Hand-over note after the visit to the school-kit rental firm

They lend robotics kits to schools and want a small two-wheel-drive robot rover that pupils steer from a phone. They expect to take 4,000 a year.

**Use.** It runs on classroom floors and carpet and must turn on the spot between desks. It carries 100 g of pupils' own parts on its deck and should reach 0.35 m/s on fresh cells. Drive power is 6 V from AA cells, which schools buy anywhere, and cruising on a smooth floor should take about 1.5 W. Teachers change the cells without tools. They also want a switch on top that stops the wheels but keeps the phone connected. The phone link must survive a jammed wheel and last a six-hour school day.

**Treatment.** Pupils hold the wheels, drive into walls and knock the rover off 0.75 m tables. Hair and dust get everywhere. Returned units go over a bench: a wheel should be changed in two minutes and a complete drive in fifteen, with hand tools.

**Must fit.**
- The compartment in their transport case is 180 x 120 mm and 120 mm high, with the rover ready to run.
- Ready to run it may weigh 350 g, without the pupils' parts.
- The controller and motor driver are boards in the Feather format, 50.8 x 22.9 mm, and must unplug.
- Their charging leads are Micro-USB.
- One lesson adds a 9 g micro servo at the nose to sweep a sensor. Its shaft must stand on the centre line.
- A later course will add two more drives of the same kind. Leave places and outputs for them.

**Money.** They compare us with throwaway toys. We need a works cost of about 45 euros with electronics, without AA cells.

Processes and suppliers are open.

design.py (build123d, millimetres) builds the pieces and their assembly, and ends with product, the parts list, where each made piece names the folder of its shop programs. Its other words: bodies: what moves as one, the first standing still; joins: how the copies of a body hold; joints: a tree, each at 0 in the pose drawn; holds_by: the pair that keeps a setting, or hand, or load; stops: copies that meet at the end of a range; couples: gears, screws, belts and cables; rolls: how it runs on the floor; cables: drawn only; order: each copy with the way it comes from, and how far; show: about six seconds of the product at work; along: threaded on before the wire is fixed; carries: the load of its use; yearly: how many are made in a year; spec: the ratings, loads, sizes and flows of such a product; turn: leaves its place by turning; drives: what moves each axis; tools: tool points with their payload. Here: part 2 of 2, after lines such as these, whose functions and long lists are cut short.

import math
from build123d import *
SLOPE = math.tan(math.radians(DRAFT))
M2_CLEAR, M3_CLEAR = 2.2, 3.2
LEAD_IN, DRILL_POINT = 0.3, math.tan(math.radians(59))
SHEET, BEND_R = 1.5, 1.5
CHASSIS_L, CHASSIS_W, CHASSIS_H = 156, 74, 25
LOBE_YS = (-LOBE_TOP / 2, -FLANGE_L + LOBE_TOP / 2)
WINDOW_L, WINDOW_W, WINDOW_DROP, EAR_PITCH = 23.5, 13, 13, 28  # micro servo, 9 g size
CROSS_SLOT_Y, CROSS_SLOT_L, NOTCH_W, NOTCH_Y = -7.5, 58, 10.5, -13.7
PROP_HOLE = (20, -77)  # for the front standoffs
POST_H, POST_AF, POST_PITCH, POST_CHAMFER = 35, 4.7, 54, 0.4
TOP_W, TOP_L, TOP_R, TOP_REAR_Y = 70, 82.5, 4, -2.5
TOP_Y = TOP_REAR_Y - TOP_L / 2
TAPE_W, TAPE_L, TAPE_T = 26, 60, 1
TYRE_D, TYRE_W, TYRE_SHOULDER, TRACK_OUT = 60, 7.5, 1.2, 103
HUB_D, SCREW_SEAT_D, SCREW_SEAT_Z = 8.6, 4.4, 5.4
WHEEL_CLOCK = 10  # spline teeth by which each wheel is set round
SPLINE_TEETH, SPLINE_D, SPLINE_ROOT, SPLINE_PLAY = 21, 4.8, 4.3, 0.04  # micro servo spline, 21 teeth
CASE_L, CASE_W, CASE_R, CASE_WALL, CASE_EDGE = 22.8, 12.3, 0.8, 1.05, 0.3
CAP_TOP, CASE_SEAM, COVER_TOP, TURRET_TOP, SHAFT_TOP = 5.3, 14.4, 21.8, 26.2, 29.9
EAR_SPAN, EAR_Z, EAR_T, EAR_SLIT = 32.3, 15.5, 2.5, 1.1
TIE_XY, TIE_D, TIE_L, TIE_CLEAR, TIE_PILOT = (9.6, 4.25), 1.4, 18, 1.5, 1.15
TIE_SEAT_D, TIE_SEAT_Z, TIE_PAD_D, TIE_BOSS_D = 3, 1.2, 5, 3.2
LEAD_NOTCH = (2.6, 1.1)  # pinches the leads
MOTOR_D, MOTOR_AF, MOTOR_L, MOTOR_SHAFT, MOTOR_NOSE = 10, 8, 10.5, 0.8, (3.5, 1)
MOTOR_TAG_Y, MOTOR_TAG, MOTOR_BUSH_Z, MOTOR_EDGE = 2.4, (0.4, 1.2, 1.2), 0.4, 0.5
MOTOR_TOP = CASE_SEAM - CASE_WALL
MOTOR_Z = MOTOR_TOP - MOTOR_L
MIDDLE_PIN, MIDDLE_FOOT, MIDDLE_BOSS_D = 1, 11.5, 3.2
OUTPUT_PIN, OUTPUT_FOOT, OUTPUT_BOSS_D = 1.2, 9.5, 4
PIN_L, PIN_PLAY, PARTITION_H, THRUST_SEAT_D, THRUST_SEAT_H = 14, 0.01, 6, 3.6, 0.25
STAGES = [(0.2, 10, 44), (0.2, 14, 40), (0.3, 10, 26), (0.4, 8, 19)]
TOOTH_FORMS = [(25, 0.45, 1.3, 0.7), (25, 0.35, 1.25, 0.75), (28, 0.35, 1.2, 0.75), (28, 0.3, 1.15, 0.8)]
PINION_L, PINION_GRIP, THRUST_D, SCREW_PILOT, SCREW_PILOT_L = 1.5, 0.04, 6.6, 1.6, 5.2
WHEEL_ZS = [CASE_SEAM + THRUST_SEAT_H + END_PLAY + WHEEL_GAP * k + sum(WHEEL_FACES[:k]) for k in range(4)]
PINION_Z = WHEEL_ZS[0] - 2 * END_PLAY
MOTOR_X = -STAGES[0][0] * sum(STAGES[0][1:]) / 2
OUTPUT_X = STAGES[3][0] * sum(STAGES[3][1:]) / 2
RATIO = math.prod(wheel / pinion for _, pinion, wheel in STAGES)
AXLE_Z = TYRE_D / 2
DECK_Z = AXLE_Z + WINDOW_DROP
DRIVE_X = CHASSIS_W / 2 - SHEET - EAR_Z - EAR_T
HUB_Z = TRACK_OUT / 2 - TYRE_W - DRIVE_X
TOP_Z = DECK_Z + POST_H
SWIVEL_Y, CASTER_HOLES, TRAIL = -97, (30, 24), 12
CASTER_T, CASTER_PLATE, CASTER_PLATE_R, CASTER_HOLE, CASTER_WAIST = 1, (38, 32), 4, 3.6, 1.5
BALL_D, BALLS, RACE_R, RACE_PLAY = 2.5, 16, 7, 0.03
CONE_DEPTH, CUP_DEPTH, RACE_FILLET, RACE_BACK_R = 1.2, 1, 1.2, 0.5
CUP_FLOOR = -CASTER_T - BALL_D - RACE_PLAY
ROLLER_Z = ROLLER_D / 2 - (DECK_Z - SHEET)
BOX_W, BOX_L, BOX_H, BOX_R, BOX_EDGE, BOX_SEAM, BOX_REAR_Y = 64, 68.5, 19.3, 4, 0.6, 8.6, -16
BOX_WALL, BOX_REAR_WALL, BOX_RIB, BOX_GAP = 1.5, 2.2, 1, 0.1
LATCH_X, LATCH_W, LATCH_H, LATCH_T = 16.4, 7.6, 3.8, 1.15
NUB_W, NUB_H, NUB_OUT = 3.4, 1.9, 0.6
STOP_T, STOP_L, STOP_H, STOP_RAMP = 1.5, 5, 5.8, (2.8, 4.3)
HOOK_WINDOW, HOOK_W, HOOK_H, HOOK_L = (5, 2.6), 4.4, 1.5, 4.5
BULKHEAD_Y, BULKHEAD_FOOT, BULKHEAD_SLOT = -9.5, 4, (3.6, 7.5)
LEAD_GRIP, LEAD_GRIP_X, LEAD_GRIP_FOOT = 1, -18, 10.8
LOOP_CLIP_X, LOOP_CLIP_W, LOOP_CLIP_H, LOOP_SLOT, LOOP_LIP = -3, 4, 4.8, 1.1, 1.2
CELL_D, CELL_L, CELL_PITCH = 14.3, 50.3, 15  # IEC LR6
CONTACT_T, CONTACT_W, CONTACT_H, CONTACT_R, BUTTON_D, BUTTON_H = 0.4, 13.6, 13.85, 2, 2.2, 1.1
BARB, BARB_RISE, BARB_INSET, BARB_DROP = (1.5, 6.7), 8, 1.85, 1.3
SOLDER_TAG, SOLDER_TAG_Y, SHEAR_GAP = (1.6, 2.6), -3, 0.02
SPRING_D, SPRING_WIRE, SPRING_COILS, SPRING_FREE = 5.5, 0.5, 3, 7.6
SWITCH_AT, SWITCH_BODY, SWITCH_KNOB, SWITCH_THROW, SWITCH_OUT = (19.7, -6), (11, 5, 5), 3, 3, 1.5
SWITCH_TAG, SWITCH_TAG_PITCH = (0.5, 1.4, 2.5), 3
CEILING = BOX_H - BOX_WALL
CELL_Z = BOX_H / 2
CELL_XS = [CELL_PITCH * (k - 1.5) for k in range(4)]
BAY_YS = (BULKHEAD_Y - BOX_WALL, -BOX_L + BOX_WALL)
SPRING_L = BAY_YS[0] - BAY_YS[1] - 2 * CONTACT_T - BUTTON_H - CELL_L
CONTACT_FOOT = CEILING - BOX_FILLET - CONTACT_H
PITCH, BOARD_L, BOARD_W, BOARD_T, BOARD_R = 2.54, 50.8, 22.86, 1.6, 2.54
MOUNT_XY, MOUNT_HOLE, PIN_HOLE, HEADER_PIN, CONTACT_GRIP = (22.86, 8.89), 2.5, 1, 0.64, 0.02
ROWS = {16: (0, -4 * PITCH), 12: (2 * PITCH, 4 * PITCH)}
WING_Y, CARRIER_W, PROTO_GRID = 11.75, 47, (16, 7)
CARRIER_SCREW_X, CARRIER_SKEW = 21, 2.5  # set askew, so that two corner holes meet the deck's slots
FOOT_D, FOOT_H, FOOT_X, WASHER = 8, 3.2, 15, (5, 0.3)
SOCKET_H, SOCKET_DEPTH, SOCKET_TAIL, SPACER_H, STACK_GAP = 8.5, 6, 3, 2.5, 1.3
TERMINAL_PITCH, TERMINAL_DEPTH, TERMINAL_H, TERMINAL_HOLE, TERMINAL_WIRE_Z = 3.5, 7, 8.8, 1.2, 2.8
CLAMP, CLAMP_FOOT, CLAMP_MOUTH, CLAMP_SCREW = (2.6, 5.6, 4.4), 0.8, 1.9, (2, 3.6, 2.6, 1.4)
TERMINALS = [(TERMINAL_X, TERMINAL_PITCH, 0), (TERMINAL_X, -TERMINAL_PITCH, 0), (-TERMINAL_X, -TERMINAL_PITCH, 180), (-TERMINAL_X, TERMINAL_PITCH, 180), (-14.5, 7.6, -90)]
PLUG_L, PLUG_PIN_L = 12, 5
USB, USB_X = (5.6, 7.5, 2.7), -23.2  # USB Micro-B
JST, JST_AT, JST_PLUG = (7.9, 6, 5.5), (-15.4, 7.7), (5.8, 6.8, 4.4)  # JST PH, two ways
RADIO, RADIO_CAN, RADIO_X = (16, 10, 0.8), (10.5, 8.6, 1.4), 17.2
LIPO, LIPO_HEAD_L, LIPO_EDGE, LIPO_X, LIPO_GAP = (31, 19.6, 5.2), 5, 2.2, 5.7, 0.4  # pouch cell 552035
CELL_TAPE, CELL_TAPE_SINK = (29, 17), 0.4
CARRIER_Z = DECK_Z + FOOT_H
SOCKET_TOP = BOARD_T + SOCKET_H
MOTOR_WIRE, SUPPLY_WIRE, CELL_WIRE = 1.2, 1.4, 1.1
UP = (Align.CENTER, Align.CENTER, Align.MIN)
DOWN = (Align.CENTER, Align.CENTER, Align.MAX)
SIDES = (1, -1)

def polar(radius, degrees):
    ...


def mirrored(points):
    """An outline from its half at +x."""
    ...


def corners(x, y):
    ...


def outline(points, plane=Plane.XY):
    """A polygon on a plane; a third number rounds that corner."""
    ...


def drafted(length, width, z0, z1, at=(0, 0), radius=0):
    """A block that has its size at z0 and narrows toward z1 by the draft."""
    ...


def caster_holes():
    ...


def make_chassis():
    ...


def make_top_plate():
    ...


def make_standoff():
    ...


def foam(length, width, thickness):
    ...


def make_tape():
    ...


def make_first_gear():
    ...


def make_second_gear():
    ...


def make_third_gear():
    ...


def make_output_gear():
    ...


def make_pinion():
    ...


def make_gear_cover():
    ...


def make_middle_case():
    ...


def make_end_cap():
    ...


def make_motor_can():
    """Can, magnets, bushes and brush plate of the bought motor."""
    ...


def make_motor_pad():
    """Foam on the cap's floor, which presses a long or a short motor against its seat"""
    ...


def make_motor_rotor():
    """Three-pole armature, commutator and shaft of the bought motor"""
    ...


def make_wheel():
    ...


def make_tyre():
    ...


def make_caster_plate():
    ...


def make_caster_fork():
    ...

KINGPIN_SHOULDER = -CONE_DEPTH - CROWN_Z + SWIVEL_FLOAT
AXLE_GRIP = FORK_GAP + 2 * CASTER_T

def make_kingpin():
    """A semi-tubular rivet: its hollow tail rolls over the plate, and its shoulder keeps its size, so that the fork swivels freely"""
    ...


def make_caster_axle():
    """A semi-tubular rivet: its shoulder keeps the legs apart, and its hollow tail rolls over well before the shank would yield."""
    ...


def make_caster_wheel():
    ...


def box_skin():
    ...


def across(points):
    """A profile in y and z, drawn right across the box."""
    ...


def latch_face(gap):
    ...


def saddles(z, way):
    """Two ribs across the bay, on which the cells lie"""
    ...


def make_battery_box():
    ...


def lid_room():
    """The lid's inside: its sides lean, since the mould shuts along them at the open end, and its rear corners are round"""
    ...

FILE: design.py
def make_battery_lid():
    front = BAY_YS[1]
    top, tip = BOX_SEAM + LATCH_H, -BOX_L + 0.2
    with BuildPart() as lid:
        add(box_skin())
        add(across([(1, 0), (1, BOX_SEAM), (front, BOX_SEAM), (front + SLOPE * BOX_SEAM, 0)]), mode=Mode.INTERSECT)
        add(lid_room(), mode=Mode.SUBTRACT)
        with BuildSketch(Plane.XZ):
            with GridLocations(2 * LATCH_X, 0, 2, 1):
                add(latch_face(0))
        extrude(amount=LATCH_T, dir=(0, -1, 0))
        add(across([(-LATCH_T, BOX_SEAM), (-LATCH_T + SLOPE * LATCH_H, top), (-2 * LATCH_T, top), (-2 * LATCH_T, BOX_SEAM)]), mode=Mode.SUBTRACT)
        with Locations([(side * LATCH_X, 0, BOX_SEAM) for side in SIDES]):
            Box(NUB_W + 3 * BOX_GAP, 2 * BOX_WALL, NUB_H + BOX_GAP / 2, align=UP, mode=Mode.SUBTRACT)
        hook = [(tip + HOOK_L, BOX_WALL), (tip + HOOK_L, BOX_WALL + HOOK_H), (tip, BOX_WALL + HOOK_H, 0.6), (tip, BOX_WALL)]
        for side in SIDES:
            extrude(outline(hook, Plane.YZ.offset(side * LATCH_X)), HOOK_W / 2, both=True)
        add(saddles(BOX_WALL, 1))
        # A stop rises inside the box's rear wall, so that the lid can't slide back off its hooks and nubs; its long ramp draws the box home
        face, crest = -BOX_REAR_WALL + SLOPE * BOX_SEAM - BOX_GAP, BOX_SEAM + STOP_H
        stop = [(-BOX_RIB, BOX_RIB), (-BOX_RIB, BOX_SEAM - BOX_GAP), (face, BOX_SEAM - BOX_GAP), (face - SLOPE * STOP_H, crest - STOP_RAMP[1]), (face - STOP_RAMP[0], crest, LEAD_IN), (face - STOP_L, BOX_SEAM), (face - STOP_L - 1, BOX_RIB)]
        with BuildPart(mode=Mode.PRIVATE) as rib:
            extrude(outline(stop, Plane.YZ), STOP_T / 2, both=True)
            add(drafted(STOP_T, BOX_L, BOX_RIB, crest), mode=Mode.INTERSECT)
        add(rib.part)
    return lid.part


def contact_face(cells):
    with BuildSketch() as face:
        with Locations((0, CONTACT_FOOT + CONTACT_H / 2 - CELL_Z)):
            RectangleRounded(CONTACT_W + CELL_PITCH * (cells - 1), CONTACT_H, CONTACT_R)
    return face.sketch


def lances(cells):
    """A contact's tongues as (width, length, the root's x and y, rise); each hangs down from its root.
    Two barbs spring out toward the lips; an end contact has a solder tag too, turned back through the bulkhead."""
    x, y = (CONTACT_W + CELL_PITCH * (cells - 1)) / 2 - BARB_INSET, CONTACT_FOOT + CONTACT_H - BARB_DROP - CELL_Z
    barbs = [(*BARB, side * x, y, BARB_RISE) for side in SIDES]
    return barbs if cells > 1 else [*barbs, (*SOLDER_TAG, 0, SOLDER_TAG_Y, -90)]


def contact(cells):
    """A barbed plate with a button for each cell: it meets a plus pole, or seats a spring"""
    hanging = (Align.CENTER, Align.MAX, Align.CENTER)
    with BuildPart() as plate:
        extrude(contact_face(cells), CONTACT_T)
        for z, mode in ((CONTACT_T, Mode.ADD), (0, Mode.SUBTRACT)):
            with Locations((0, 0, z)):
                with GridLocations(CELL_PITCH, 0, cells, 1):
                    Cone(BUTTON_D / 2 + BUTTON_H, BUTTON_D / 2, BUTTON_H, align=UP, mode=mode)
        for width, length, x, y, rise in lances(cells):
            with Locations((x, y, CONTACT_T / 2)):
                Box(width, length, CONTACT_T, align=hanging, mode=Mode.SUBTRACT)
                with Locations(Rot(-rise, 0, 0)):
                    Box(width - 2 * SHEAR_GAP, length, CONTACT_T, align=hanging)
                Cylinder(CONTACT_T / 2 - 0.001, width - 2 * SHEAR_GAP, rotation=(0, 90, 0))
    return plate.part


def make_link_contact():
    return contact(2)


def make_end_contact():
    return contact(1)


def make_cell_spring():
    with BuildPart() as spring:
        Cylinder(SPRING_D / 2, SPRING_L, align=UP)
        Hole(SPRING_D / 2 - SPRING_WIRE)
    return spring.part


def make_aa_cell():
    with BuildPart() as cell:
        Cylinder(CELL_D / 2, CELL_L - 1.2, align=UP)
        chamfer(cell.edges().filter_by(GeomType.CIRCLE), 0.4)
        Cylinder(2.55, CELL_L, align=UP)
    return cell.part


def make_switch_body():
    with BuildPart() as body:
        Box(*SWITCH_BODY, align=DOWN)
        Box(SWITCH_KNOB + SWITCH_THROW, SWITCH_KNOB + 0.1, 2.5, align=DOWN, mode=Mode.SUBTRACT)
        with Locations((0, 0, -1.5)):
            Box(SWITCH_KNOB + SWITCH_THROW + 2, SWITCH_KNOB + 1, 1, align=DOWN, mode=Mode.SUBTRACT)
        with Locations((0, 0, -SWITCH_BODY[2])):
            with GridLocations(SWITCH_TAG_PITCH, 0, 3, 1):
                Box(*SWITCH_TAG, align=DOWN)
    return body.part


def make_switch_slider():
    with BuildPart() as slider:
        with Locations((0, 0, -2.45)):
            Box(SWITCH_KNOB + 2, SWITCH_KNOB + 0.9, 0.9, align=UP)
            Box(SWITCH_KNOB, SWITCH_KNOB, 2.45 + BOX_WALL + SWITCH_OUT, align=UP)
        with Locations((0, 0, BOX_WALL + SWITCH_OUT)):
            with GridLocations(SWITCH_KNOB / 3, 0, 2, 1):
                Box(0.4, SWITCH_KNOB, 0.6, mode=Mode.SUBTRACT)
    return slider.part


# ---------------------------------------------------------------- boards and their plugs


def row_pins(ways, y=0):
    x0, y0 = ROWS[ways]
    return [(x0 + PITCH * (k - (ways - 1) / 2), y0 + y) for k in range(ways)]


def proto_holes():
    columns, rows = PROTO_GRID
    return [(PITCH * (i - (columns - 1) / 2), side * WING_Y + PITCH * (j - (rows - 1) / 2)) for side in SIDES for i in range(columns) for j in range(rows)]


def mount_holes(ys=(0,)):
    return [(x, y + middle) for middle in ys for x, y in corners(*MOUNT_XY)]


def terminal_place(k):
    x, y, facing = TERMINALS[k]
    return Pos(x, y, BOARD_T) * Rot(0, 0, facing)


def board(width, ys, more=()):
    """A bare board with the holes of a Feather at each of ys, and more as (diameter, places)."""
    pins = [p for y in ys for ways in ROWS for p in row_pins(ways, y)]
    with BuildPart() as bare:
        with BuildSketch():
            RectangleRounded(BOARD_L, width, BOARD_R)
            for diameter, places in ((MOUNT_HOLE, mount_holes(ys)), (PIN_HOLE, pins), *more):
                with Locations(places):
                    Circle(diameter / 2, mode=Mode.SUBTRACT)
        extrude(amount=BOARD_T)
    return bare.part


def make_carrier_board():
    return board(CARRIER_W, (WING_Y, -WING_Y), [(PIN_HOLE, proto_holes())])


def make_controller_board():
    return board(BOARD_W, (0,))


def make_driver_board():
    poles = [(terminal_place(k) * Pos(0, side * TERMINAL_PITCH / 2)).position for k in range(len(TERMINALS)) for side in SIDES]
    return board(BOARD_W, (0,), [(TERMINAL_HOLE, [(p.X, p.Y) for p in poles])])


def make_socket_strip(ways, tail=SOCKET_TAIL):
    with BuildPart() as strip:
        Box(ways * PITCH, PITCH, SOCKET_H, align=UP)
        with GridLocations(PITCH, 0, ways, 1):
            Box(HEADER_PIN, HEADER_PIN, tail, align=DOWN)
        with Locations((0, 0, SOCKET_H)):
            with GridLocations(PITCH, 0, ways, 1):
                Box(HEADER_PIN, HEADER_PIN - CONTACT_GRIP, SOCKET_DEPTH, align=DOWN, mode=Mode.SUBTRACT)
                Box(2 * HEADER_PIN, 2 * HEADER_PIN, 0.6, align=DOWN, mode=Mode.SUBTRACT)
    return strip.part


def make_stacking_strip(ways):
    return make_socket_strip(ways, BOARD_T + STACK_GAP + SOCKET_DEPTH)


def make_pin_strip(ways):
    with BuildPart() as strip:
        Box(ways * PITCH, PITCH, SPACER_H, align=DOWN)
        with Locations((0, 0, SOCKET_TAIL)):
            with GridLocations(PITCH, 0, ways, 1):
                Box(HEADER_PIN, HEADER_PIN, SOCKET_TAIL + SPACER_H + SOCKET_DEPTH - 0.2, align=DOWN)
    return strip.part


def make_terminal_block():
    half, (width, depth, height) = TERMINAL_DEPTH / 2, CLAMP
    with BuildPart() as block:
        extrude(outline(mirrored([(half, 0), (half, CLAMP_FOOT + height + 0.4), (half - 1.2, TERMINAL_H)]), Plane.XZ), TERMINAL_PITCH - 0.05, both=True)
        with GridLocations(0, TERMINAL_PITCH, 1, 2):
            with Locations((half - depth / 2 - 0.3, 0, CLAMP_FOOT)):
                Box(depth + 0.6, width, height, align=UP, mode=Mode.SUBTRACT)
            Hole(TERMINAL_HOLE / 2 - 0.1)
            with Locations((0, 0, height)):
                Cylinder(CLAMP_SCREW[2] / 2 + 0.05, TERMINAL_H, align=UP, mode=Mode.SUBTRACT)
    return block.part


def make_terminal_clamp():
    """Cage and solder pin of one pole of the bought block."""
    width, depth, height = CLAMP
    front = TERMINAL_DEPTH / 2 - 0.6
    with BuildPart() as clamp:
        with Locations((front - depth / 2, 0, CLAMP_FOOT)):
            Box(depth, width, height, align=UP)
        with Locations((front, 0, TERMINAL_WIRE_Z - HEADER_PIN / 2)):
            Box(2 * PLUG_PIN_L, CLAMP_MOUTH, CLAMP_MOUTH - 0.4, align=UP, mode=Mode.SUBTRACT)
        with Locations((0, 0, TERMINAL_WIRE_Z)):
            Cylinder(CLAMP_SCREW[0] / 2, height, align=UP, mode=Mode.SUBTRACT)
        with Locations((0, 0, CLAMP_FOOT)):
            Cylinder(TERMINAL_HOLE / 2 - 0.1, CLAMP_FOOT + BOARD_T + 2, align=DOWN)
    return clamp.part


def make_terminal_screw():
    diameter, length, head_d, head_h = CLAMP_SCREW
    with BuildPart() as screw:
        Cylinder(diameter / 2, length, align=DOWN)
        Cylinder(head_d / 2, head_h, align=UP)
        with Locations((0, 0, head_h)):
            Box(head_d, 0.5, head_h, mode=Mode.SUBTRACT)
    return screw.part


def make_motor_plug():
    with BuildPart() as plug:
        Box(PLUG_L, 2 * PITCH, PITCH, align=(Align.MIN, Align.CENTER, Align.CENTER))
        with GridLocations(0, PITCH, 1, 2):
            Box(2 * PLUG_PIN_L, HEADER_PIN, HEADER_PIN)
            with Locations((PLUG_L, 0)):
                Box(3, PITCH - 0.8, PITCH - 0.8, mode=Mode.SUBTRACT)
    return plug.part


def make_usb_socket():
    depth, width, height = USB
    mouth = lambda inset: outline(mirrored([(width / 2 - 1, inset), (width / 2 - inset, 1.1), (width / 2 - inset, height - inset)]), Plane.YZ.offset(-depth / 2))
    with BuildPart() as socket:
        extrude(mouth(0), depth, dir=(1, 0, 0))
        extrude(mouth(0.3), depth - 1.2, dir=(1, 0, 0), mode=Mode.SUBTRACT)
        with Locations((0.5, 0, height - 1)):
            Box(depth - 1.6, 5, 0.6)
    return socket.part


def make_cell_socket():
    width, depth, height = JST
    with BuildPart() as socket:
        Box(*JST, align=UP)
        with Locations((0, depth / 2, height / 2)):
            Box(JST_PLUG[0] - CONTACT_GRIP, 2 * (depth - 1), JST_PLUG[2], mode=Mode.SUBTRACT)
        with Locations((0, depth / 2, height)):
            Box(2, depth, 1.2, mode=Mode.SUBTRACT)
    return socket.part


def make_cell_plug():
    with BuildPart() as plug:
        Box(*JST_PLUG, align=(Align.CENTER, Align.MIN, Align.CENTER))
        with Locations((0, JST_PLUG[1], JST_PLUG[2] / 2)):  # the key
            Box(1.8, 4.5, 0.5, align=(Align.CENTER, Align.MAX, Align.MIN))
    return plug.part


def make_radio_module():
    with BuildPart() as module:
        Box(*RADIO, align=UP)
        with Locations(((RADIO_CAN[0] - RADIO[0]) / 2 + 0.6, 0, RADIO[2])):
            Box(*RADIO_CAN, align=UP)
        with Locations((RADIO[0] / 2 - 1.6, 0, RADIO[2])):  # chip aerial
            Box(2, 7, 1.2, align=UP)
    return module.part


def pouch(length):
    with BuildPart() as cell:
        Box(length, *LIPO[1:], align=(Align.MIN, Align.CENTER, Align.MIN))
        fillet(cell.edges().filter_by(Axis.X), LIPO_EDGE)
    return cell.part


def make_lithium_cell():
    return pouch(LIPO[0])


def make_cell_tape():
    """Double-sided foam under the pouch, which holds it and keeps the edges below off its foil"""
    return foam(*CELL_TAPE, TAPE_T)


def make_cell_protection():
    """The cell's protection board, under polyimide tape."""
    with BuildPart() as head:
        add(pouch(LIPO_HEAD_L))
        fillet(head.edges().group_by(Axis.X)[-1], LIPO_EDGE / 2)
    return head.part


# ---------------------------------------------------------------- standard parts


def make_pan_screw(diameter, length, head_d, head_h):
    """ISO 7045, or a pan-head tapping screw; cross recess."""
    with BuildPart() as screw:
        revolve(outline([(0, 0), (head_d / 2, 0), (head_d / 2, head_h, 0.55 * head_h), (0, head_h)], Plane.XZ), Axis.Z)
        Cylinder(diameter / 2, length, align=DOWN)
        chamfer(screw.edges().sort_by(Axis.Z)[0], diameter / 8)
        with Locations((0, 0, head_h)):
            with PolarLocations(0, 2, angular_range=180):
                Box(head_d / 2, diameter / 5, head_h, mode=Mode.SUBTRACT)
    return screw.part


def make_nut(diameter, flats, height):
    """ISO 4032."""
    edge = flats / 16
    with BuildPart() as nut:
        with BuildSketch():
            RegularPolygon(flats / 2, 6, major_radius=False)
        extrude(amount=height)
        revolve(outline([(diameter / 2, 0), (flats / 2, 0), (0.6 * flats, edge), (0.6 * flats, height - edge), (flats / 2, height), (diameter / 2, height)], Plane.XZ), Axis.Z, mode=Mode.INTERSECT)
    return nut.part


def make_washer():
    """ISO 7089, M2; it bridges the deck's slot."""
    with BuildPart() as washer:
        Cylinder(WASHER[0] / 2, WASHER[1], align=UP)
        Hole(M2_CLEAR / 2)
    return washer.part


def make_gear_pin(diameter):
    with BuildPart() as pin:
        Cylinder(diameter / 2, PIN_L, align=UP)
        chamfer(pin.edges().filter_by(GeomType.CIRCLE), 0.1)
    return pin.part


def make_ball():
    with BuildPart() as ball:
        Sphere(BALL_D / 2)
    return ball.part


def make_foot():
    with BuildPart() as foot:
        Cone(FOOT_D / 2 - 0.65, FOOT_D / 2, FOOT_H, align=DOWN)
    return foot.part


# ---------------------------------------------------------------- places

FLIP = Rot(180, 0, 0)
DRIVES = [Plane((side * DRIVE_X, LOBE_YS[0], AXLE_Z), x_dir=(0, -1, 0), z_dir=(side, 0, 0)).location for side in SIDES]
EARS = [drive * Pos(side * EAR_PITCH / 2, 0, EAR_Z) for drive in DRIVES for side in SIDES]
HUBS = [drive * Pos(OUTPUT_X, 0, HUB_Z) * Rot(0, 0, -side * WHEEL_CLOCK * 360 / SPLINE_TEETH) for drive, side in zip(DRIVES, SIDES)]
# The rear two are screwed to the top plate; the front two only prop it
POSTS = [Pos(x, y, DECK_Z) * Rot(0, 0, 30) for x, y in (*mirrored([(POST_PITCH / 2, CROSS_SLOT_Y)]), *mirrored([PROP_HOLE]))]
SWIVEL = Pos(0, SWIVEL_Y, DECK_Z - SHEET)
ROLLER = SWIVEL * Pos(0, TRAIL, ROLLER_Z) * Rot(0, 90, 0)

CARRIER_HOLE = (-MOUNT_XY[0], WING_Y + MOUNT_XY[1])
CARRIER = Pos(CARRIER_SCREW_X, CROSS_SLOT_Y, CARRIER_Z) * Rot(0, 0, CARRIER_SKEW - 90) * Pos(-CARRIER_HOLE[0], -CARRIER_HOLE[1])
CARRIER_SCREWS = [CARRIER * Pos(side * CARRIER_HOLE[0], side * CARRIER_HOLE[1]) for side in SIDES]
CONTROLLER = CARRIER * Pos(0, WING_Y, SOCKET_TOP + STACK_GAP)
DRIVER = CARRIER * Pos(0, -WING_Y, SOCKET_TOP + SPACER_H)
BLOCKS = [DRIVER * terminal_place(k) for k in range(len(TERMINALS))]
POLES = [block * Pos(0, side * TERMINAL_PITCH / 2) for block in BLOCKS for side in SIDES]
MOTOR_PLUGS = [block * Pos(TERMINAL_DEPTH / 2, 0, TERMINAL_WIRE_Z) for block in BLOCKS[:2]]
CELL_PLUG = CONTROLLER * Pos(JST_AT[0], JST_AT[1] - JST[1] / 2 + 1, BOARD_T + JST[2] / 2)
# The lithium cell is taped aslant across the edges of the radio's can and the outer strip, just clear of the inner strip
CAN_EDGE = (-RADIO_CAN[1] / 2, BOARD_T + RADIO[2] + RADIO_CAN[2])
STRIP_EDGE = (ROWS[12][1] - PITCH / 2, SOCKET_TOP)
LIPO_TILT = math.degrees(math.atan2(STRIP_EDGE[1] - CAN_EDGE[1], STRIP_EDGE[0] - CAN_EDGE[0]))
LIPO_RUN, LIPO_RISE = polar(1, LIPO_TILT)
LIPO_LIFT = TAPE_T - CELL_TAPE_SINK
LIPO_SLIDE = (STRIP_EDGE[0] + CAN_EDGE[0] - LIPO_GAP - LIPO_EDGE - (LIPO_LIFT + LIPO[2] - LIPO_EDGE) * LIPO_RISE) / LIPO_RUN + LIPO_EDGE
LITHIUM = CONTROLLER * Pos(LIPO_X - LIPO[0] / 2, *CAN_EDGE) * Rot(LIPO_TILT, 0, 0) * Pos(0, LIPO[1] / 2 - LIPO_SLIDE, LIPO_LIFT)

BOX = Pos(0, BOX_REAR_Y, TOP_Z + SHEET + TAPE_T)
SWITCH = BOX * Pos(*SWITCH_AT, CEILING)


def bay_end(x, at_rear):
    """A place on an end wall of the cells' bay, with z along the cell and y upward."""
    way = -1 if at_rear else 1
    return BOX * Plane((x, BAY_YS[not at_rear], CELL_Z), x_dir=(-way, 0, 0), z_dir=(0, way, 0)).location


# The cells lie in series: the first has its minus pole at the rear, the last its plus pole
SPRING_SEATS = [bay_end(x, k % 2 == 0) * Pos(0, 0, CONTACT_T) for k, x in enumerate(CELL_XS)]

if __name__ == "__main__":
    cover, middle_case, end_cap = make_gear_cover(), make_middle_case(), make_end_cap()
    can, rotor, pinion, motor_pad = make_motor_can(), make_motor_rotor(), make_pinion(), make_motor_pad()
    first_gear, second_gear, third_gear, output_gear = make_first_gear(), make_second_gear(), make_third_gear(), make_output_gear()
    middle_pin, output_pin, wheel, tyre = make_gear_pin(MIDDLE_PIN), make_gear_pin(OUTPUT_PIN), make_wheel(), make_tyre()
    case_screw, wheel_screw = make_pan_screw(TIE_D, TIE_L, 2.7, 1.15), make_pan_screw(2, 6.5, 3.8, 1.65)
    motor_screw, carrier_screw = make_pan_screw(2, 8, 4, 1.6), make_pan_screw(2, 10, 4, 1.6)
    post_screw, caster_screw = make_pan_screw(3, 6, 5.6, 2.4), make_pan_screw(3, 8, 5.6, 2.4)
    small_nut, caster_nut, standoff, ball, foot = make_nut(2, 4, 1.6), make_nut(3, 5.5, 2.4), make_standoff(), make_ball(), make_foot()
    washer, long_socket, short_socket = make_washer(), make_socket_strip(16), make_socket_strip(12)
    terminal_block, terminal_clamp, terminal_screw, motor_plug = make_terminal_block(), make_terminal_clamp(), make_terminal_screw(), make_motor_plug()
    link_contact, end_contact, cell_spring, aa_cell = make_link_contact(), make_end_contact(), make_cell_spring(), make_aa_cell()

    assembly = Compound(children=[
        Pos(0, 0, DECK_Z) * make_chassis(),  # Chassis-1
        *[drive * cover for drive in DRIVES],  # Gear cover
        *[drive * middle_case for drive in DRIVES],  # Middle case
        *[drive * end_cap for drive in DRIVES],  # End cap
        *[drive * Pos(x, y, TIE_SEAT_Z) * FLIP * case_screw for drive in DRIVES for x, y in corners(*TIE_XY)],  # Case screw
        *[drive * Pos(MOTOR_X, 0, MOTOR_Z) * can for drive in DRIVES],  # Motor can
        *[drive * Pos(MOTOR_X, 0, MOTOR_Z) * rotor for drive in DRIVES],  # Motor rotor
        *[drive * Pos(MOTOR_X, 0, PINION_Z) * pinion for drive in DRIVES],  # Pinion
        *[drive * Pos(MOTOR_X, 0, CASE_WALL) * motor_pad for drive in DRIVES],  # Motor pad
        *[drive * Pos(0, 0, MIDDLE_FOOT) * middle_pin for drive in DRIVES],  # Middle pin
        *[drive * Pos(OUTPUT_X, 0, OUTPUT_FOOT) * output_pin for drive in DRIVES],  # Output pin
        *[drive * Pos(0, 0, WHEEL_ZS[0]) * first_gear for drive in DRIVES],  # First gear
        *[drive * Pos(OUTPUT_X, 0, WHEEL_ZS[1]) * second_gear for drive in DRIVES],  # Second gear
        *[drive * Pos(0, 0, WHEEL_ZS[2]) * third_gear for drive in DRIVES],  # Third gear
        *[drive * Pos(OUTPUT_X, 0, WHEEL_ZS[3]) * output_gear for drive in DRIVES],  # Output gear
        *[ear * Pos(0, 0, EAR_T + SHEET) * motor_screw for ear in EARS],  # Motor screw
        *[ear * FLIP * Rot(0, 0, 30) * small_nut for ear in EARS],  # Motor nut
        *[hub * wheel for hub in HUBS],  # Wheel
        *[hub * tyre for hub in HUBS],  # Tyre
        *[hub * Pos(0, 0, SCREW_SEAT_Z) * wheel_screw for hub in HUBS],  # Wheel screw
        SWIVEL * make_caster_plate(),  # Caster plate-1
        SWIVEL * make_caster_fork(),  # Caster fork-1
        *[SWIVEL * Pos(*polar(RACE_R, 360 * k / BALLS), CUP_FLOOR + (BALL_D + RACE_PLAY) / 2) * ball for k in range(BALLS)],  # Ball
        SWIVEL * Pos(0, 0, -CONE_DEPTH - CASTER_T - KINGPIN_SHOULDER) * make_kingpin(),  # Kingpin-1
        ROLLER * Pos(0, 0, -AXLE_GRIP / 2) * make_caster_axle(),  # Caster axle-1
        ROLLER * make_caster_wheel(),  # Caster wheel-1
        *[Pos(x, y, DECK_Z - SHEET - CASTER_T) * FLIP * caster_screw for x, y in caster_holes()],  # Caster screw
        *[Pos(x, y, DECK_Z) * caster_nut for x, y in caster_holes()],  # Caster nut
        CARRIER * make_carrier_board(),  # Carrier board-1
        *[CARRIER * Pos(x, y) * foot for x, y in corners(FOOT_X, WING_Y)],  # Foot
        *[place * Pos(0, 0, BOARD_T) * carrier_screw for place in CARRIER_SCREWS],  # Carrier screw
        *[place * Pos(0, 0, -FOOT_H - SHEET) * FLIP * washer for place in CARRIER_SCREWS],  # Carrier washer
        *[place * Pos(0, 0, -FOOT_H - SHEET - WASHER[1]) * FLIP * small_nut for place in CARRIER_SCREWS],  # Carrier nut
        *[CARRIER * Pos(0, side * WING_Y, BOARD_T) * Pos(*ROWS[16]) * long_socket for side in SIDES],  # Long socket
        *[CARRIER * Pos(0, side * WING_Y, BOARD_T) * Pos(*ROWS[12]) * short_socket for side in SIDES],  # Short socket
        CONTROLLER * make_controller_board(),  # Controller board-1
        CONTROLLER * Pos(*ROWS[16], BOARD_T) * make_stacking_strip(16),  # Long stacking header-1
        CONTROLLER * Pos(*ROWS[12], BOARD_T) * make_stacking_strip(12),  # Short stacking header-1
        CONTROLLER * Pos(USB_X, 0, BOARD_T) * make_usb_socket(),  # USB socket-1
        CONTROLLER * Pos(*JST_AT, BOARD_T) * make_cell_socket(),  # Cell socket-1
        CONTROLLER * Pos(RADIO_X, 0, BOARD_T) * make_radio_module(),  # Radio module-1
        CELL_PLUG * make_cell_plug(),  # Cell plug-1
        LITHIUM * make_lithium_cell(),  # Lithium cell-1
        LITHIUM * Pos(LIPO[0], 0) * make_cell_protection(),  # Cell protection-1
        LITHIUM * Pos(LIPO[0] / 2, 0, -TAPE_T) * make_cell_tape(),  # Cell tape-1
        DRIVER * make_driver_board(),  # Driver board-1
        DRIVER * Pos(*ROWS[16]) * make_pin_strip(16),  # Long pin header-1
        DRIVER * Pos(*ROWS[12]) * make_pin_strip(12),  # Short pin header-1
        *[block * terminal_block for block in BLOCKS],  # Terminal block

        *[pole * terminal_clamp for pole in POLES],  # Terminal clamp
        *[pole * Pos(0, 0, TERMINAL_WIRE_Z + HEADER_PIN / 2 + CLAMP_SCREW[1]) * terminal_screw for pole in POLES],  # Terminal screw
        *[place * motor_plug for place in MOTOR_PLUGS],  # Motor plug
        *[place * standoff for place in POSTS],  # Standoff
        *[place * Pos(0, 0, -SHEET) * FLIP * post_screw for place in POSTS],  # Standoff screw
        *[place * Pos(0, 0, POST_H + SHEET) * post_screw for place in POSTS[:2]],  # Standoff screw
        Pos(0, TOP_Y, TOP_Z) * make_top_plate(),  # Top plate-1
        Pos(0, TOP_REAR_Y - TOP_L + (TAPE_L + TAPE_T) / 2, TOP_Z + SHEET) * make_tape(),  # Foam tape-1
        BOX * make_battery_box(),  # Battery box-1
        BOX * make_battery_lid(),  # Battery lid-1
        *[bay_end(x, x == 0) * link_contact for x in (-CELL_PITCH, 0, CELL_PITCH)],  # Link contact
        *[bay_end(x, True) * end_contact for x in (CELL_XS[0], CELL_XS[-1])],  # End contact
        *[seat * cell_spring for seat in SPRING_SEATS],  # Cell spring
        *[seat * Pos(0, 0, SPRING_L) * aa_cell for seat in SPRING_SEATS],  # AA cell
        SWITCH * make_switch_body(),  # Switch body-1
        SWITCH * Pos(SWITCH_THROW / 2, 0) * make_switch_slider(),  # Switch slider-1
    ])


def point(place, *local):
    return [round(v, 3) for v in (place * Pos(*local)).position]


def way(place, *local):
    return [round(b - a, 3) for a, b in zip(point(place, 0, 0, 0), point(place, *local))]


def copies(name, count, first=1):
    return [f"{name}-{k}" for k in range(first, first + count)]


def made(folder, material, finish, **more):
    return {"folder": folder, "material": material, "finish": finish, **more}


def bought(name, material, finish, grams):
    return {"bought": name, "material": material, "finish": finish, "grams": grams}


def gearmotor_steps(n, side):
    """One gearmotor, built aside from its middle case outward; pins, teeth and journal are greased."""
    out, back = [side, 0, 0], [-side, 0, 0]
    return {"group": f"gearmotor {n}", "steps": [
        {"put": [f"Middle case-{n}"]},
        {"put": [f"Middle pin-{n}", f"Output pin-{n}"], "from": out, "travel": 15},
        {"group": f"motor {n}", "steps": [{"put": [f"Motor can-{n}", f"Motor rotor-{n}"]}, {"put": [f"Pinion-{n}"], "from": out, "travel": 5}]},
        {"put": [f"@motor {n}"], "from": back, "travel": 20},
        *({"put": [f"{gear}-{n}"], "from": out, "travel": 15} for gear in ("First gear", "Second gear", "Third gear", "Output gear")),
        {"put": [f"Gear cover-{n}"], "from": out, "travel": 20},
        {"group": f"cap {n}", "steps": [{"put": [f"End cap-{n}"]}, {"put": [f"Motor pad-{n}"], "from": out, "travel": 8}]},
        {"put": [f"@cap {n}"], "from": back, "travel": 10},
        {"put": copies("Case screw", 4, 4 * n - 3), "from": back, "travel": 22},
    ]}


def drive_steps(n, side):
    out, back = [side, 0, 0], [-side, 0, 0]
    return [
        gearmotor_steps(n, side),
        {"put": [f"@gearmotor {n}"], "path": [[-side * 14, 0, 0], [0, 0, -30]]},
        {"put": copies("Motor screw", 2, 2 * n - 1), "from": out, "travel": 12},
        {"put": copies("Motor nut", 2, 2 * n - 1), "from": back, "travel": 6},
    ]


def wheel_steps(n, side):
    out = [side, 0, 0]
    return [
        {"group": f"wheel {n}", "steps": [{"put": [f"Wheel-{n}"]}, {"put": [f"Tyre-{n}"], "from": out, "travel": 12}]},
        {"put": [f"@wheel {n}"], "from": out, "travel": 12},
        {"put": [f"Wheel screw-{n}"], "from": out, "travel": 10},
    ]


def lead(diameter, colour, start, heading, between, end, arriving):
    """A wire on the frame; at each point between its ends it heads from the point before to the next."""
    points = [Vector(p) for p in (start, *between, end)]
    turns = [(b - a).normalized() + (c - b).normalized() for a, b, c in zip(points, points[1:], points[2:])]
    ways = [Vector(heading), *turns, Vector(arriving)]
    return {"d": diameter, "finish": f"{colour} plastic", "through": [["frame", [round(v, 2) for v in p], [round(v, 3) for v in w.normalized()]] for p, w in zip(points, ways)]}


def motor_lead(k, pole, route):
    """From the motor's tag through the cap's notch and a slot of the deck to the plug."""
    drive, plug, y = DRIVES[k], MOTOR_PLUGS[k], pole * SIDES[k]
    tag_z, notch_z, pair = MOTOR_Z - 2 * MOTOR_TAG[2] / 3, CAP_TOP - LEAD_NOTCH[1] / 2, MOTOR_WIRE / 2 + 0.05
    inside = [point(drive, -1.5, y * MOTOR_TAG_Y, tag_z - 0.1), point(drive, 8, y * pair, notch_z - 0.1), point(drive, CASE_L / 2 + 0.5, y * pair, notch_z)]
    return lead(MOTOR_WIRE, "red" if pole > 0 else "black", point(drive, MOTOR_X + MOTOR_TAG[0] / 2, y * MOTOR_TAG_Y, tag_z), way(drive, 1, 0, 0), [*inside, *route], point(plug, PLUG_L - 1.5, -pole * PITCH / 2, 0), way(plug, -1, 0, 0))


def cell_lead(pole):
    """From the cell's protection board back under the cell, round the left standoff to the plug."""
    s = pole * 0.65
    route = [(30.5, 5.8 + s, 6.4), (26.2, 7 + s, 2.6), (8, 6.8 + s, 3.8), (-10, 2.8 + s, 4.8), (-22, 1.6 + s, 5.6 - s), (-28.5, 7, 6.6 - s), (-28, 16, 6.6 - s), (-21.5, 22, 5.6 - s), (JST_AT[0] - pole, 16.5, 4.5)]
    return lead(CELL_WIRE, "red" if pole > 0 else "black", point(LITHIUM, LIPO[0] + LIPO_HEAD_L, 5.5 + s, LIPO[2] / 2), way(LITHIUM, 1, 0, 0), [point(CONTROLLER, *p) for p in route], point(CELL_PLUG, -pole, JST_PLUG[1], 0), way(CELL_PLUG, 0, -1, 0))


def supply_lead(pole, start, heading, inside, loop):
    """From the box through its hole and its clip, in a loop behind the box and under the top plate to the driver's supply block."""
    x = TERMINALS[4][0] + pole * TERMINAL_PITCH / 2
    under = [(-26, 2 + 2 * pole, 12.4), (-20, -2.5 + pole, 12.4), (x - 1, -7.5, 8.8), (x, -2.5, 4.6)]
    between = [*(point(BOX, *p) for p in (*inside, *loop)), *(point(DRIVER, *p) for p in under)]
    return lead(SUPPLY_WIRE, "red" if pole > 0 else "black", start, heading, between, point(BLOCKS[4], TERMINAL_DEPTH / 2 - 2, pole * TERMINAL_PITCH / 2, TERMINAL_WIRE_Z), way(BLOCKS[4], -1, 0, 0))


GEARS = ["Output gear", "Third gear", "Second gear", "First gear", "Pinion"]
SHAFTS = [("wheel", OUTPUT_X, WHEEL_ZS[3]), ("third gear", 0, WHEEL_ZS[2]), ("second gear", OUTPUT_X, WHEEL_ZS[1]), ("first gear", 0, WHEEL_ZS[0]), ("rotor", MOTOR_X, MOTOR_TOP)]
HANDS = [("left", 1, 1), ("right", 2, -1)]
MOTOR_RPM, STALL_TORQUE, RATED_TORQUE = 10100, 0.147, 0.04
MOTOR_NAME = f"brushed DC motor {MOTOR_D} x {MOTOR_AF} x {MOTOR_L}, 6 V, {MOTOR_RPM} rpm, 0.65 A stalled"
BLOCK_NAME = "screw terminal block, 2 ways, 3.5 mm, 10 A"
SWITCH_NAME = "slide switch SPDT, 3 A 24 V"
LITHIUM_NAME = "lithium polymer cell 3.7 V 350 mAh with protection board"
RED, CLEAR_BLUE = "#a81a10 aluminium", "#0a30c8 clear"
TAG_Z = -SWITCH_BODY[2] - SWITCH_TAG[2] / 2
TAG_TIP, GRIP_Y = (BAY_YS[0] - CONTACT_T / 2 + SOLDER_TAG[1], CELL_Z + SOLDER_TAG_Y), BULKHEAD_Y + LEAD_GRIP / 2
SPRUNG_CONTACTS = ["End contact-1", *copies("Link contact", 3)]
ABOVE, BELOW = [0, 0, 1], [0, 0, -1]

product = {
    "name": "Two-wheel robot rover",
    "yearly": 4000,
    "pieces": {
        "Chassis": made("chassis", "aluminium 5052-H32", RED),
        "Top plate": made("top_plate", "aluminium 5052-H32", RED),
        "Standoff": made("standoff", "brass C360", "brass"),
        "Foam tape": made("foam_tape", "foam", "white foam"),
        "Cell tape": made("cell_tape", "foam", "black foam"),
        "Motor pad": made("motor_pad", "foam", "black foam"),
        "Gear cover": made("gear_cover", "PC", CLEAR_BLUE),
        "Middle case": made("middle_case", "PC", CLEAR_BLUE),
        "End cap": made("end_cap", "PC", CLEAR_BLUE),
        "First gear": made("first_gear", "acetal (POM)", "white plastic"),
        "Second gear": made("second_gear", "acetal (POM)", "white plastic"),
        "Third gear": made("third_gear", "acetal (POM)", "white plastic"),
        "Output gear": made("output_gear", "acetal (POM)", "white plastic"),
        "Wheel": made("wheel", "ABS", "black plastic"),
        "Tyre": made("tyre", "silicone", "black rubber"),
        "Caster plate": made("caster_plate", "steel DC01", "zinc steel"),
        "Caster fork": made("caster_fork", "steel DC01", "blackened steel"),  # zinc with a black chromate
        "Kingpin": made("kingpin", "cold-heading steel C10C", "zinc steel", set=True),
        "Caster axle": made("caster_axle", "cold-heading steel C10C", "zinc steel", set=True),
        "Caster wheel": made("caster_wheel", "PP", "#26262b plastic"),
        "Battery box": made("battery_box", "ABS", "#26272b plastic"),
        "Battery lid": made("battery_lid", "ABS", "#26272b plastic"),
        "Link contact": made("link_contact", "brass C260", "nickel"),
        "End contact": made("end_contact", "brass C260", "nickel"),
        "Cell spring": made("cell_spring", "spring steel", "nickel"),
        "Carrier board": made("carrier_board", "FR4", "black plastic"),
        "Controller board": made("controller_board", "FR4", "black plastic"),
        "Driver board": made("driver_board", "FR4", "black plastic"),
        "Motor can": bought(MOTOR_NAME, "steel", "zinc steel", 2.3),
        "Motor rotor": bought(MOTOR_NAME, "steel", "copper", 1.1),
        "Pinion": bought(f"motor pinion, module {STAGES[0][0]}, {STAGES[0][1]} teeth, {TOOTH_FORMS[0][0]} degrees, bore {MOTOR_SHAFT - PINION_GRIP:.2f}", "acetal (POM)", "white plastic", 0.01),
        "Middle pin": bought(f"ground pin {MIDDLE_PIN} x {PIN_L}, hardened to 60 HRC", "bearing steel 100Cr6", "steel", 0.08),
        "Output pin": bought(f"ground pin {OUTPUT_PIN} x {PIN_L}, hardened to 60 HRC", "bearing steel 100Cr6", "steel", 0.12),
        "Case screw": {"bought": f"TAPPING {TIE_D}x{TIE_L}"},
        "Wheel screw": {"bought": "TAPPING 2x6.5"},
        "Motor screw": {"bought": "ISO7045 M2x8"},  # with a locking patch
        "Motor nut": {"bought": "ISO4032 M2"},
        "Carrier screw": {"bought": "ISO7045 M2x10"},  # with a locking patch, and drawn up only until the feet squeeze
        "Carrier washer": {"bought": "ISO7089 M2"},
        "Carrier nut": {"bought": "ISO4032 M2"},
        "Standoff screw": {"bought": "ISO7045 M3x6"},
        "Caster screw": {"bought": "ISO7045 M3x8"},
        "Caster nut": {"bought": "ISO4032 M3"},
        "Ball": {"bought": f"BALL {BALL_D}"},
        "Foot": {"bought": f"FOOT {FOOT_D}x{FOOT_H}"},
        "AA cell": {"bought": "CELL AA", "grams": 23},
        "Switch body": bought(SWITCH_NAME, "steel", "zinc steel", 0.6),
        "Switch slider": bought(SWITCH_NAME, "PA6", "black plastic", 0.1),
        "Long socket": bought("socket strip 1 x 16, 2.54 mm, 3 A", "PBT-GF30", "black plastic", 1.3),
        "Short socket": bought("socket strip 1 x 12, 2.54 mm, 3 A", "PBT-GF30", "black plastic", 1),
        "Long stacking header": bought("stacking header 1 x 16, 2.54 mm, 3 A", "PBT-GF30", "black plastic", 1.6),
        "Short stacking header": bought("stacking header 1 x 12, 2.54 mm, 3 A", "PBT-GF30", "black plastic", 1.2),
        "Long pin header": bought("pin header 1 x 16, 2.54 mm, 3 A", "PBT-GF30", "black plastic", 0.9),
        "Short pin header": bought("pin header 1 x 12, 2.54 mm, 3 A", "PBT-GF30", "black plastic", 0.7),
        "Terminal block": bought(BLOCK_NAME, "PA6", "#1c7fd6 plastic", 0.3),
        "Terminal clamp": {**bought(BLOCK_NAME, "brass", "zinc steel", 0.3), "threads": [{"male": False, "d": CLAMP_SCREW[0], "pitch": 0.4, "from": [0, 0, CLAMP_FOOT + CLAMP[2]], "to": [0, 0, TERMINAL_WIRE_Z]}]},
        "Terminal screw": {**bought(BLOCK_NAME, "steel", "zinc steel", 0.1), "threads": [{"male": True, "d": CLAMP_SCREW[0], "pitch": 0.4, "from": [0, 0, 0], "to": [0, 0, -CLAMP_SCREW[1]]}]},
        "Motor plug": bought("crimp plug 1 x 2 with pins, 2.54 mm, 3 A", "PA6", "black plastic", 0.3),
        "USB socket": bought("USB Micro-B socket", "steel", "zinc steel", 0.3),
        "Cell socket": bought("JST PH socket S2B-PH-SM4, 2 A", "PA6", "#3a3a3e plastic", 0.3),
        "Cell plug": bought("JST PH plug PHR-2, 2 A", "PA6", "white plastic", 0.1),
        "Radio module": bought("Bluetooth LE module MDBT42Q, 3.3 V", "steel", "zinc steel", 0.7),
        "Lithium cell": bought(LITHIUM_NAME, "aluminium", "aluminium", 7.2),
        "Cell protection": bought(LITHIUM_NAME, "FR4", "#b07a10 plastic", 0.8),
    },
    "bodies": {
        "frame": ["Chassis-1"],
        **{f"{hand} wheel": [f"{name}-{n}" for name in ("Output gear", "Wheel", "Tyre", "Wheel screw")] for hand, n, _ in HANDS},
        **{f"{hand} {gear.lower()}": [f"{gear}-{n}"] for hand, n, _ in HANDS for gear in GEARS[1:4]},
        **{f"{hand} rotor": [f"Motor rotor-{n}", f"Pinion-{n}"] for hand, n, _ in HANDS},
        "caster fork": ["Caster fork-1", "Caster axle-1", *copies("Ball", BALLS)],  # the balls roll round at half the fork's speed
        "caster wheel": ["Caster wheel-1"],
        "switch": ["Switch slider-1"],
    },
    "joins": [
        *([f"Pinion-{n}", f"Motor rotor-{n}", "press"] for n in (1, 2)),
        *([f"Motor pad-{n}", f"End cap-{n}", "glue"] for n in (1, 2)),  # self-adhesive
        *([f"Tyre-{n}", f"Wheel-{n}", "press"] for n in (1, 2)),  # stretched over the rim and its bead
        ["Kingpin-1", "Caster plate-1", "stake"],
        ["Caster axle-1", "Caster fork-1", "stake"],
        *([foot, "Carrier board-1", "glue"] for foot in copies("Foot", 4)),
        *([strip, "Carrier board-1", "solder"] for strip in (*copies("Long socket", 2), *copies("Short socket", 2))),
        *([f"{part}-1", "Controller board-1", "solder"] for part in ("Long stacking header", "Short stacking header", "USB socket", "Cell socket", "Radio module")),
        *([part, "Driver board-1", "solder"] for part in ("Long pin header-1", "Short pin header-1", *copies("Terminal clamp", 10))),
        *([f"{size} {kind} header-1", f"{size} socket-{n}", "press"] for size in ("Long", "Short") for kind, n in (("stacking", 1), ("pin", 2))),  # plugged into spring contacts
        ["Cell plug-1", "Cell socket-1", "press"],  # plugged in, and kept by its key's friction lock
        ["Cell protection-1", "Lithium cell-1", "solder"],  # its maker welds the tabs on and tapes them over
        *(["Cell tape-1", part, "glue"] for part in ("Lithium cell-1", "Short stacking header-1", "Radio module-1")),  # both tapes are self-adhesive on both faces
        ["Foam tape-1", "Top plate-1", "glue"],
        ["Foam tape-1", "Battery lid-1", "glue"],
        ["Battery lid-1", "Battery box-1", "snap"],
        ["Switch body-1", "Battery box-1", "glue"],
        *([f"Cell spring-{k}", plate, "solder"] for k, plate in enumerate(SPRUNG_CONTACTS, 1)),
        *([plate, "Battery box-1", "snap"] for plate in (*SPRUNG_CONTACTS, "End contact-2")),  # the barbs give on the way in, and dig into the lips against the way out
    ],
    "joints": [
        *({"name": f"{hand} {name}", "type": "hinge", "on": "frame", "moves": f"{hand} {name}", "at": point(DRIVES[n - 1], x, 0, z), "axis": [1, 0, 0]} for hand, n, _ in HANDS for name, x, z in SHAFTS),
        {"name": "caster swivel", "type": "hinge", "on": "frame", "moves": "caster fork", "at": point(SWIVEL, 0, 0, CUP_FLOOR), "axis": [0, 0, 1]},
        {"name": "caster wheel", "type": "hinge", "on": "caster fork", "moves": "caster wheel", "at": point(ROLLER, 0, 0, 0), "axis": [1, 0, 0]},
        {"name": "switch", "type": "slide", "on": "frame", "moves": "switch", "at": point(SWITCH, 0, 0, 0), "axis": [1, 0, 0], "range": [-SWITCH_THROW, 0], "holds_by": ["Switch slider-1", "Switch body-1"]},
    ],
    "stops": [{"joint": "switch", "at": at, "between": ["Switch slider-1", "Switch body-1"]} for at in (-SWITCH_THROW, 0)],
    "couples": [
        {"follows": f"{hand} {SHAFTS[k + 1][0]}", "drive": f"{hand} {SHAFTS[k][0]}", "ratio": -wheel / pinion, "between": [f"{GEARS[k + 1]}-{n}", f"{GEARS[k]}-{n}"]}
        for hand, n, _ in HANDS for k, (_, pinion, wheel) in enumerate(STAGES[::-1])
    ],
    "drives": [{"joint": f"{hand} wheel", "by": [f"Motor can-{n}", f"Motor rotor-{n}"], "rated": RATED_TORQUE, "peak": STALL_TORQUE, "speed": round(MOTOR_RPM / RATIO) * 6, "brake": False} for hand, n, _ in HANDS],
    "tools": [{"on": "Chassis-1", "at": [0, SWIVEL_Y, DECK_Z], "payload_kg": 0.1}],
    "rolls": {"along": [0, -1, 0], "wheels": [["left wheel", "Tyre-1"], ["right wheel", "Tyre-2"], ["caster wheel", "Caster wheel-1"]]},
    # Motor rail: four AA cells, 6 V, 1.3 A with both motors stalled. Plus runs through the box's slide switch, which is the stop, to the driver's supply block,
    # and there through a resettable fuse of 1.5 A and a reverse-polarity transistor.
    # Logic rail: the lithium cell, 3.7 V, 30 mA, by its JST plug to the controller, whose regulator gives 3.3 V to processor and radio; USB, 5 V, charges it at 100 mA.
    # Left motor: channel M1 of the first TB6612 (1.2 A), by the pair through the middle slot. Right motor: channel M2, by the pair through the right slot.
    # The same 3.3 V, 10 mA, feeds the driver's logic through the carrier's sockets, beside the I2C bus: when the controller loses power, the bridges open.
    # There are no brakes, encoders, sensors or fans. The supply leads' bare ends run on under the terminal screws
    "cables": [
        *(motor_lead(0, pole, [(17, -44, 32 + pole * 0.65), (4, -58, 36 + pole * 0.65), (-pole * 0.65, -68, 39.5), (-pole * 0.65, -75, 44.5), (-4 - pole * 0.65, -80, 49), (-7 - pole * 0.65, -81, 56), (-6 - pole, -75, 62.5)]) for pole in SIDES),
        *(motor_lead(1, pole, [(-22.3, -38.5 + pole * 0.5, 33.5), (-23.2 - pole * 0.25, -40 + pole * 0.7, 40), (-23.4 - pole * 0.25, -41 + pole * 0.7, 43.7), (-27, -47, 46 + pole * 0.65), (-34, -64, 48 + pole * 0.65), (-31, -79, 53 + pole * 0.65), (-21, -83, 58.5 + pole * 0.65), (-14.5 - pole * 0.6, -80, 61.5 + pole * 0.5), (-13.5 - pole, -75, 63)]) for pole in SIDES),
        *(cell_lead(pole) for pole in SIDES),
        lead(SUPPLY_WIRE, "red", point(BOX, CELL_XS[-1], *TAG_TIP), [0, 0.3, 1], [], point(SWITCH, SWITCH_TAG_PITCH, -SWITCH_TAG[1] / 2, TAG_Z), [0, 0.3, 1]),
        supply_lead(1, point(SWITCH, -SWITCH_TAG[0] / 2, 0, TAG_Z), [-0.5, -1, 0], [(17, -7.7, 11.5), (13, -8.2, 11.7), (-8, -8.4, 12.8), (LEAD_GRIP_X, GRIP_Y, 13), (-22.8, -6.6, 13.2), (-24.2, -1, 13.2)], [(-20.5, 3.4, 12.8), (-12, 2, 11.5), (LOOP_CLIP_X, LOOP_SLOT / 2, 10.5), (4, 1.7, 10.3), (11, 6.5, 7.5), (4.5, 12, 4), (-2.5, 16.5, 0), (-5, 17.5, -8)]),
        supply_lead(-1, point(BOX, CELL_XS[0], *TAG_TIP), [1, 0, 0], [(-14, -7.5, 6.8), (-9.5, -6.5, 11), (-13, -8, 15), (LEAD_GRIP_X, GRIP_Y, 15), (-24, -6.8, 14.8), (-24.9, -1, 14.8)], [(-20.5, 3.4, 14.3), (-12, 2, 13), (LOOP_CLIP_X, LOOP_SLOT / 2, 12), (4, 1.7, 11.9), (11, 6.5, 9.3), (4.5, 12, 5.8), (-5, 16.3, 1.5), (-8, 17.5, -7.5)]),
    ],
    "order": [
        {"put": ["Chassis-1"]},
        {"group": "caster", "steps": [
            {"put": ["Caster fork-1"]},
            *({"put": copies("Ball", BALLS)[k::2], "from": ABOVE, "travel": 6} for k in (0, 1)),  # into the greased groove
            {"put": ["Caster plate-1"], "from": ABOVE, "travel": 8},
            {"put": ["Kingpin-1"], "from": BELOW, "travel": 35},
            {"put": ["Caster wheel-1"], "from": BELOW, "travel": 25},
            {"put": ["Caster axle-1"], "from": [-1, 0, 0], "travel": 28},
        ]},
        {"put": ["@caster"], "from": BELOW, "travel": 30},
        {"put": copies("Caster screw", 4), "from": BELOW, "travel": 40},
        {"put": copies("Caster nut", 4), "from": ABOVE, "travel": 8},
        {"put": copies("Standoff screw", 4), "from": BELOW, "travel": 30},
        {"put": copies("Standoff", 4), "from": ABOVE, "travel": 8},
        {"group": "carrier", "steps": [
            {"put": ["Carrier board-1"]},
            {"put": [*copies("Long socket", 2), *copies("Short socket", 2)], "from": ABOVE, "travel": 6},
            {"put": copies("Foot", 4), "from": BELOW, "travel": 5},
        ]},
        {"put": ["@carrier"], "from": ABOVE, "travel": 35},
        {"put": copies("Carrier screw", 2), "from": ABOVE, "travel": 30},
        {"put": copies("Carrier washer", 2), "from": BELOW, "travel": 6},
        {"put": copies("Carrier nut", 2), "from": BELOW, "travel": 5},
        *(step for _, n, side in HANDS for step in drive_steps(n, side)),
        {"group": "controller", "steps": [
            {"put": ["Controller board-1"]},
            {"put": ["USB socket-1", "Cell socket-1", "Radio module-1"], "from": ABOVE, "travel": 6},
            {"put": ["Long stacking header-1", "Short stacking header-1"], "from": ABOVE, "travel": 12},
        ]},
        {"put": ["@controller"], "from": ABOVE, "travel": 25},  # with radio and processor loaded on the programming jig
        {"group": "driver", "steps": [
            {"put": ["Driver board-1"]},
            *({"put": [f"Terminal block-{n}", *copies("Terminal clamp", 2, 2 * n - 1), *copies("Terminal screw", 2, 2 * n - 1)], "from": ABOVE, "travel": 14} for n in range(1, 6)),
            {"put": ["Long pin header-1", "Short pin header-1"], "from": BELOW, "travel": 6},
        ]},
        {"put": ["@driver"], "from": ABOVE, "travel": 25},
        {"put": copies("Motor plug", 2), "from": way(MOTOR_PLUGS[0], 1, 0, 0), "travel": 8},
        {"put": ["Cell plug-1"], "from": way(CELL_PLUG, 0, 1, 0), "travel": 10},
        {"group": "logic cell", "steps": [
            {"put": ["Lithium cell-1", "Cell protection-1"]},
            {"put": ["Cell tape-1"], "from": way(LITHIUM, 0, 0, -1), "travel": 5},
        ]},
        {"put": ["@logic cell"], "from": ABOVE, "travel": 15},
        {"group": "battery pack", "steps": [
            {"put": ["Battery box-1"]},
            {"put": ["Switch body-1", "Switch slider-1"], "from": BELOW, "travel": 24},
            # Springs and leads are soldered to the plates outside the box
            *({"group": f"contact {k}", "steps": [{"put": [plate]}, {"put": [f"Cell spring-{k}"], "from": way(seat, 0, 0, 1), "travel": 5}]} for k, (plate, seat) in enumerate(zip(SPRUNG_CONTACTS, SPRING_SEATS), 1)),
            *({"put": [part], "from": BELOW, "travel": 20} for part in (*(f"@contact {k}" for k in range(1, 5)), "End contact-2")),
            {"put": copies("AA cell", 4), "from": BELOW, "travel": 20},
            {"put": ["Battery lid-1"], "turn": {"at": point(BOX, 0, BAY_YS[1], BOX_WALL), "axis": [1, 0, 0], "angle": -12}, "path": [[0, 3, -0.6], [0, 0, -15]]},
        ]},
        {"group": "upper deck", "steps": [
            {"put": ["Top plate-1"]},
            {"put": ["Foam tape-1"], "from": ABOVE, "travel": 5},
            {"put": ["@battery pack"], "from": ABOVE, "travel": 10},
        ]},
        # The deck lies behind the rover, switched off, while its leads are clamped in the supply block, whose screws are still open from above
        {"put": ["@upper deck"], "from": ABOVE, "travel": 15},
        {"put": copies("Standoff screw", 2, 5), "from": ABOVE, "travel": 25},
        *(step for _, n, side in HANDS for step in wheel_steps(n, side)),
    ],
    "show": [
        {"move": {"switch": -SWITCH_THROW}, "seconds": 0.3},
        {"move": {"switch": 0}, "seconds": 0.3},
        {"move": {"roll": 200}, "seconds": 2},
        {"move": {"roll": 170, "caster swivel": 180}, "seconds": 0.8},
        {"move": {"roll": -30}, "seconds": 1.8},
        {"move": {"roll": 0, "caster swivel": 360}, "seconds": 0.8},
    ],
    "carries": [{"on": ["Chassis-1"], "newtons": 1}],
    "spec": {
        "size": [TRACK_OUT, CHASSIS_L + 2.6, None],
        "grams": 322,
        "volts": 6,
        "watts": 1.5,
    },
}
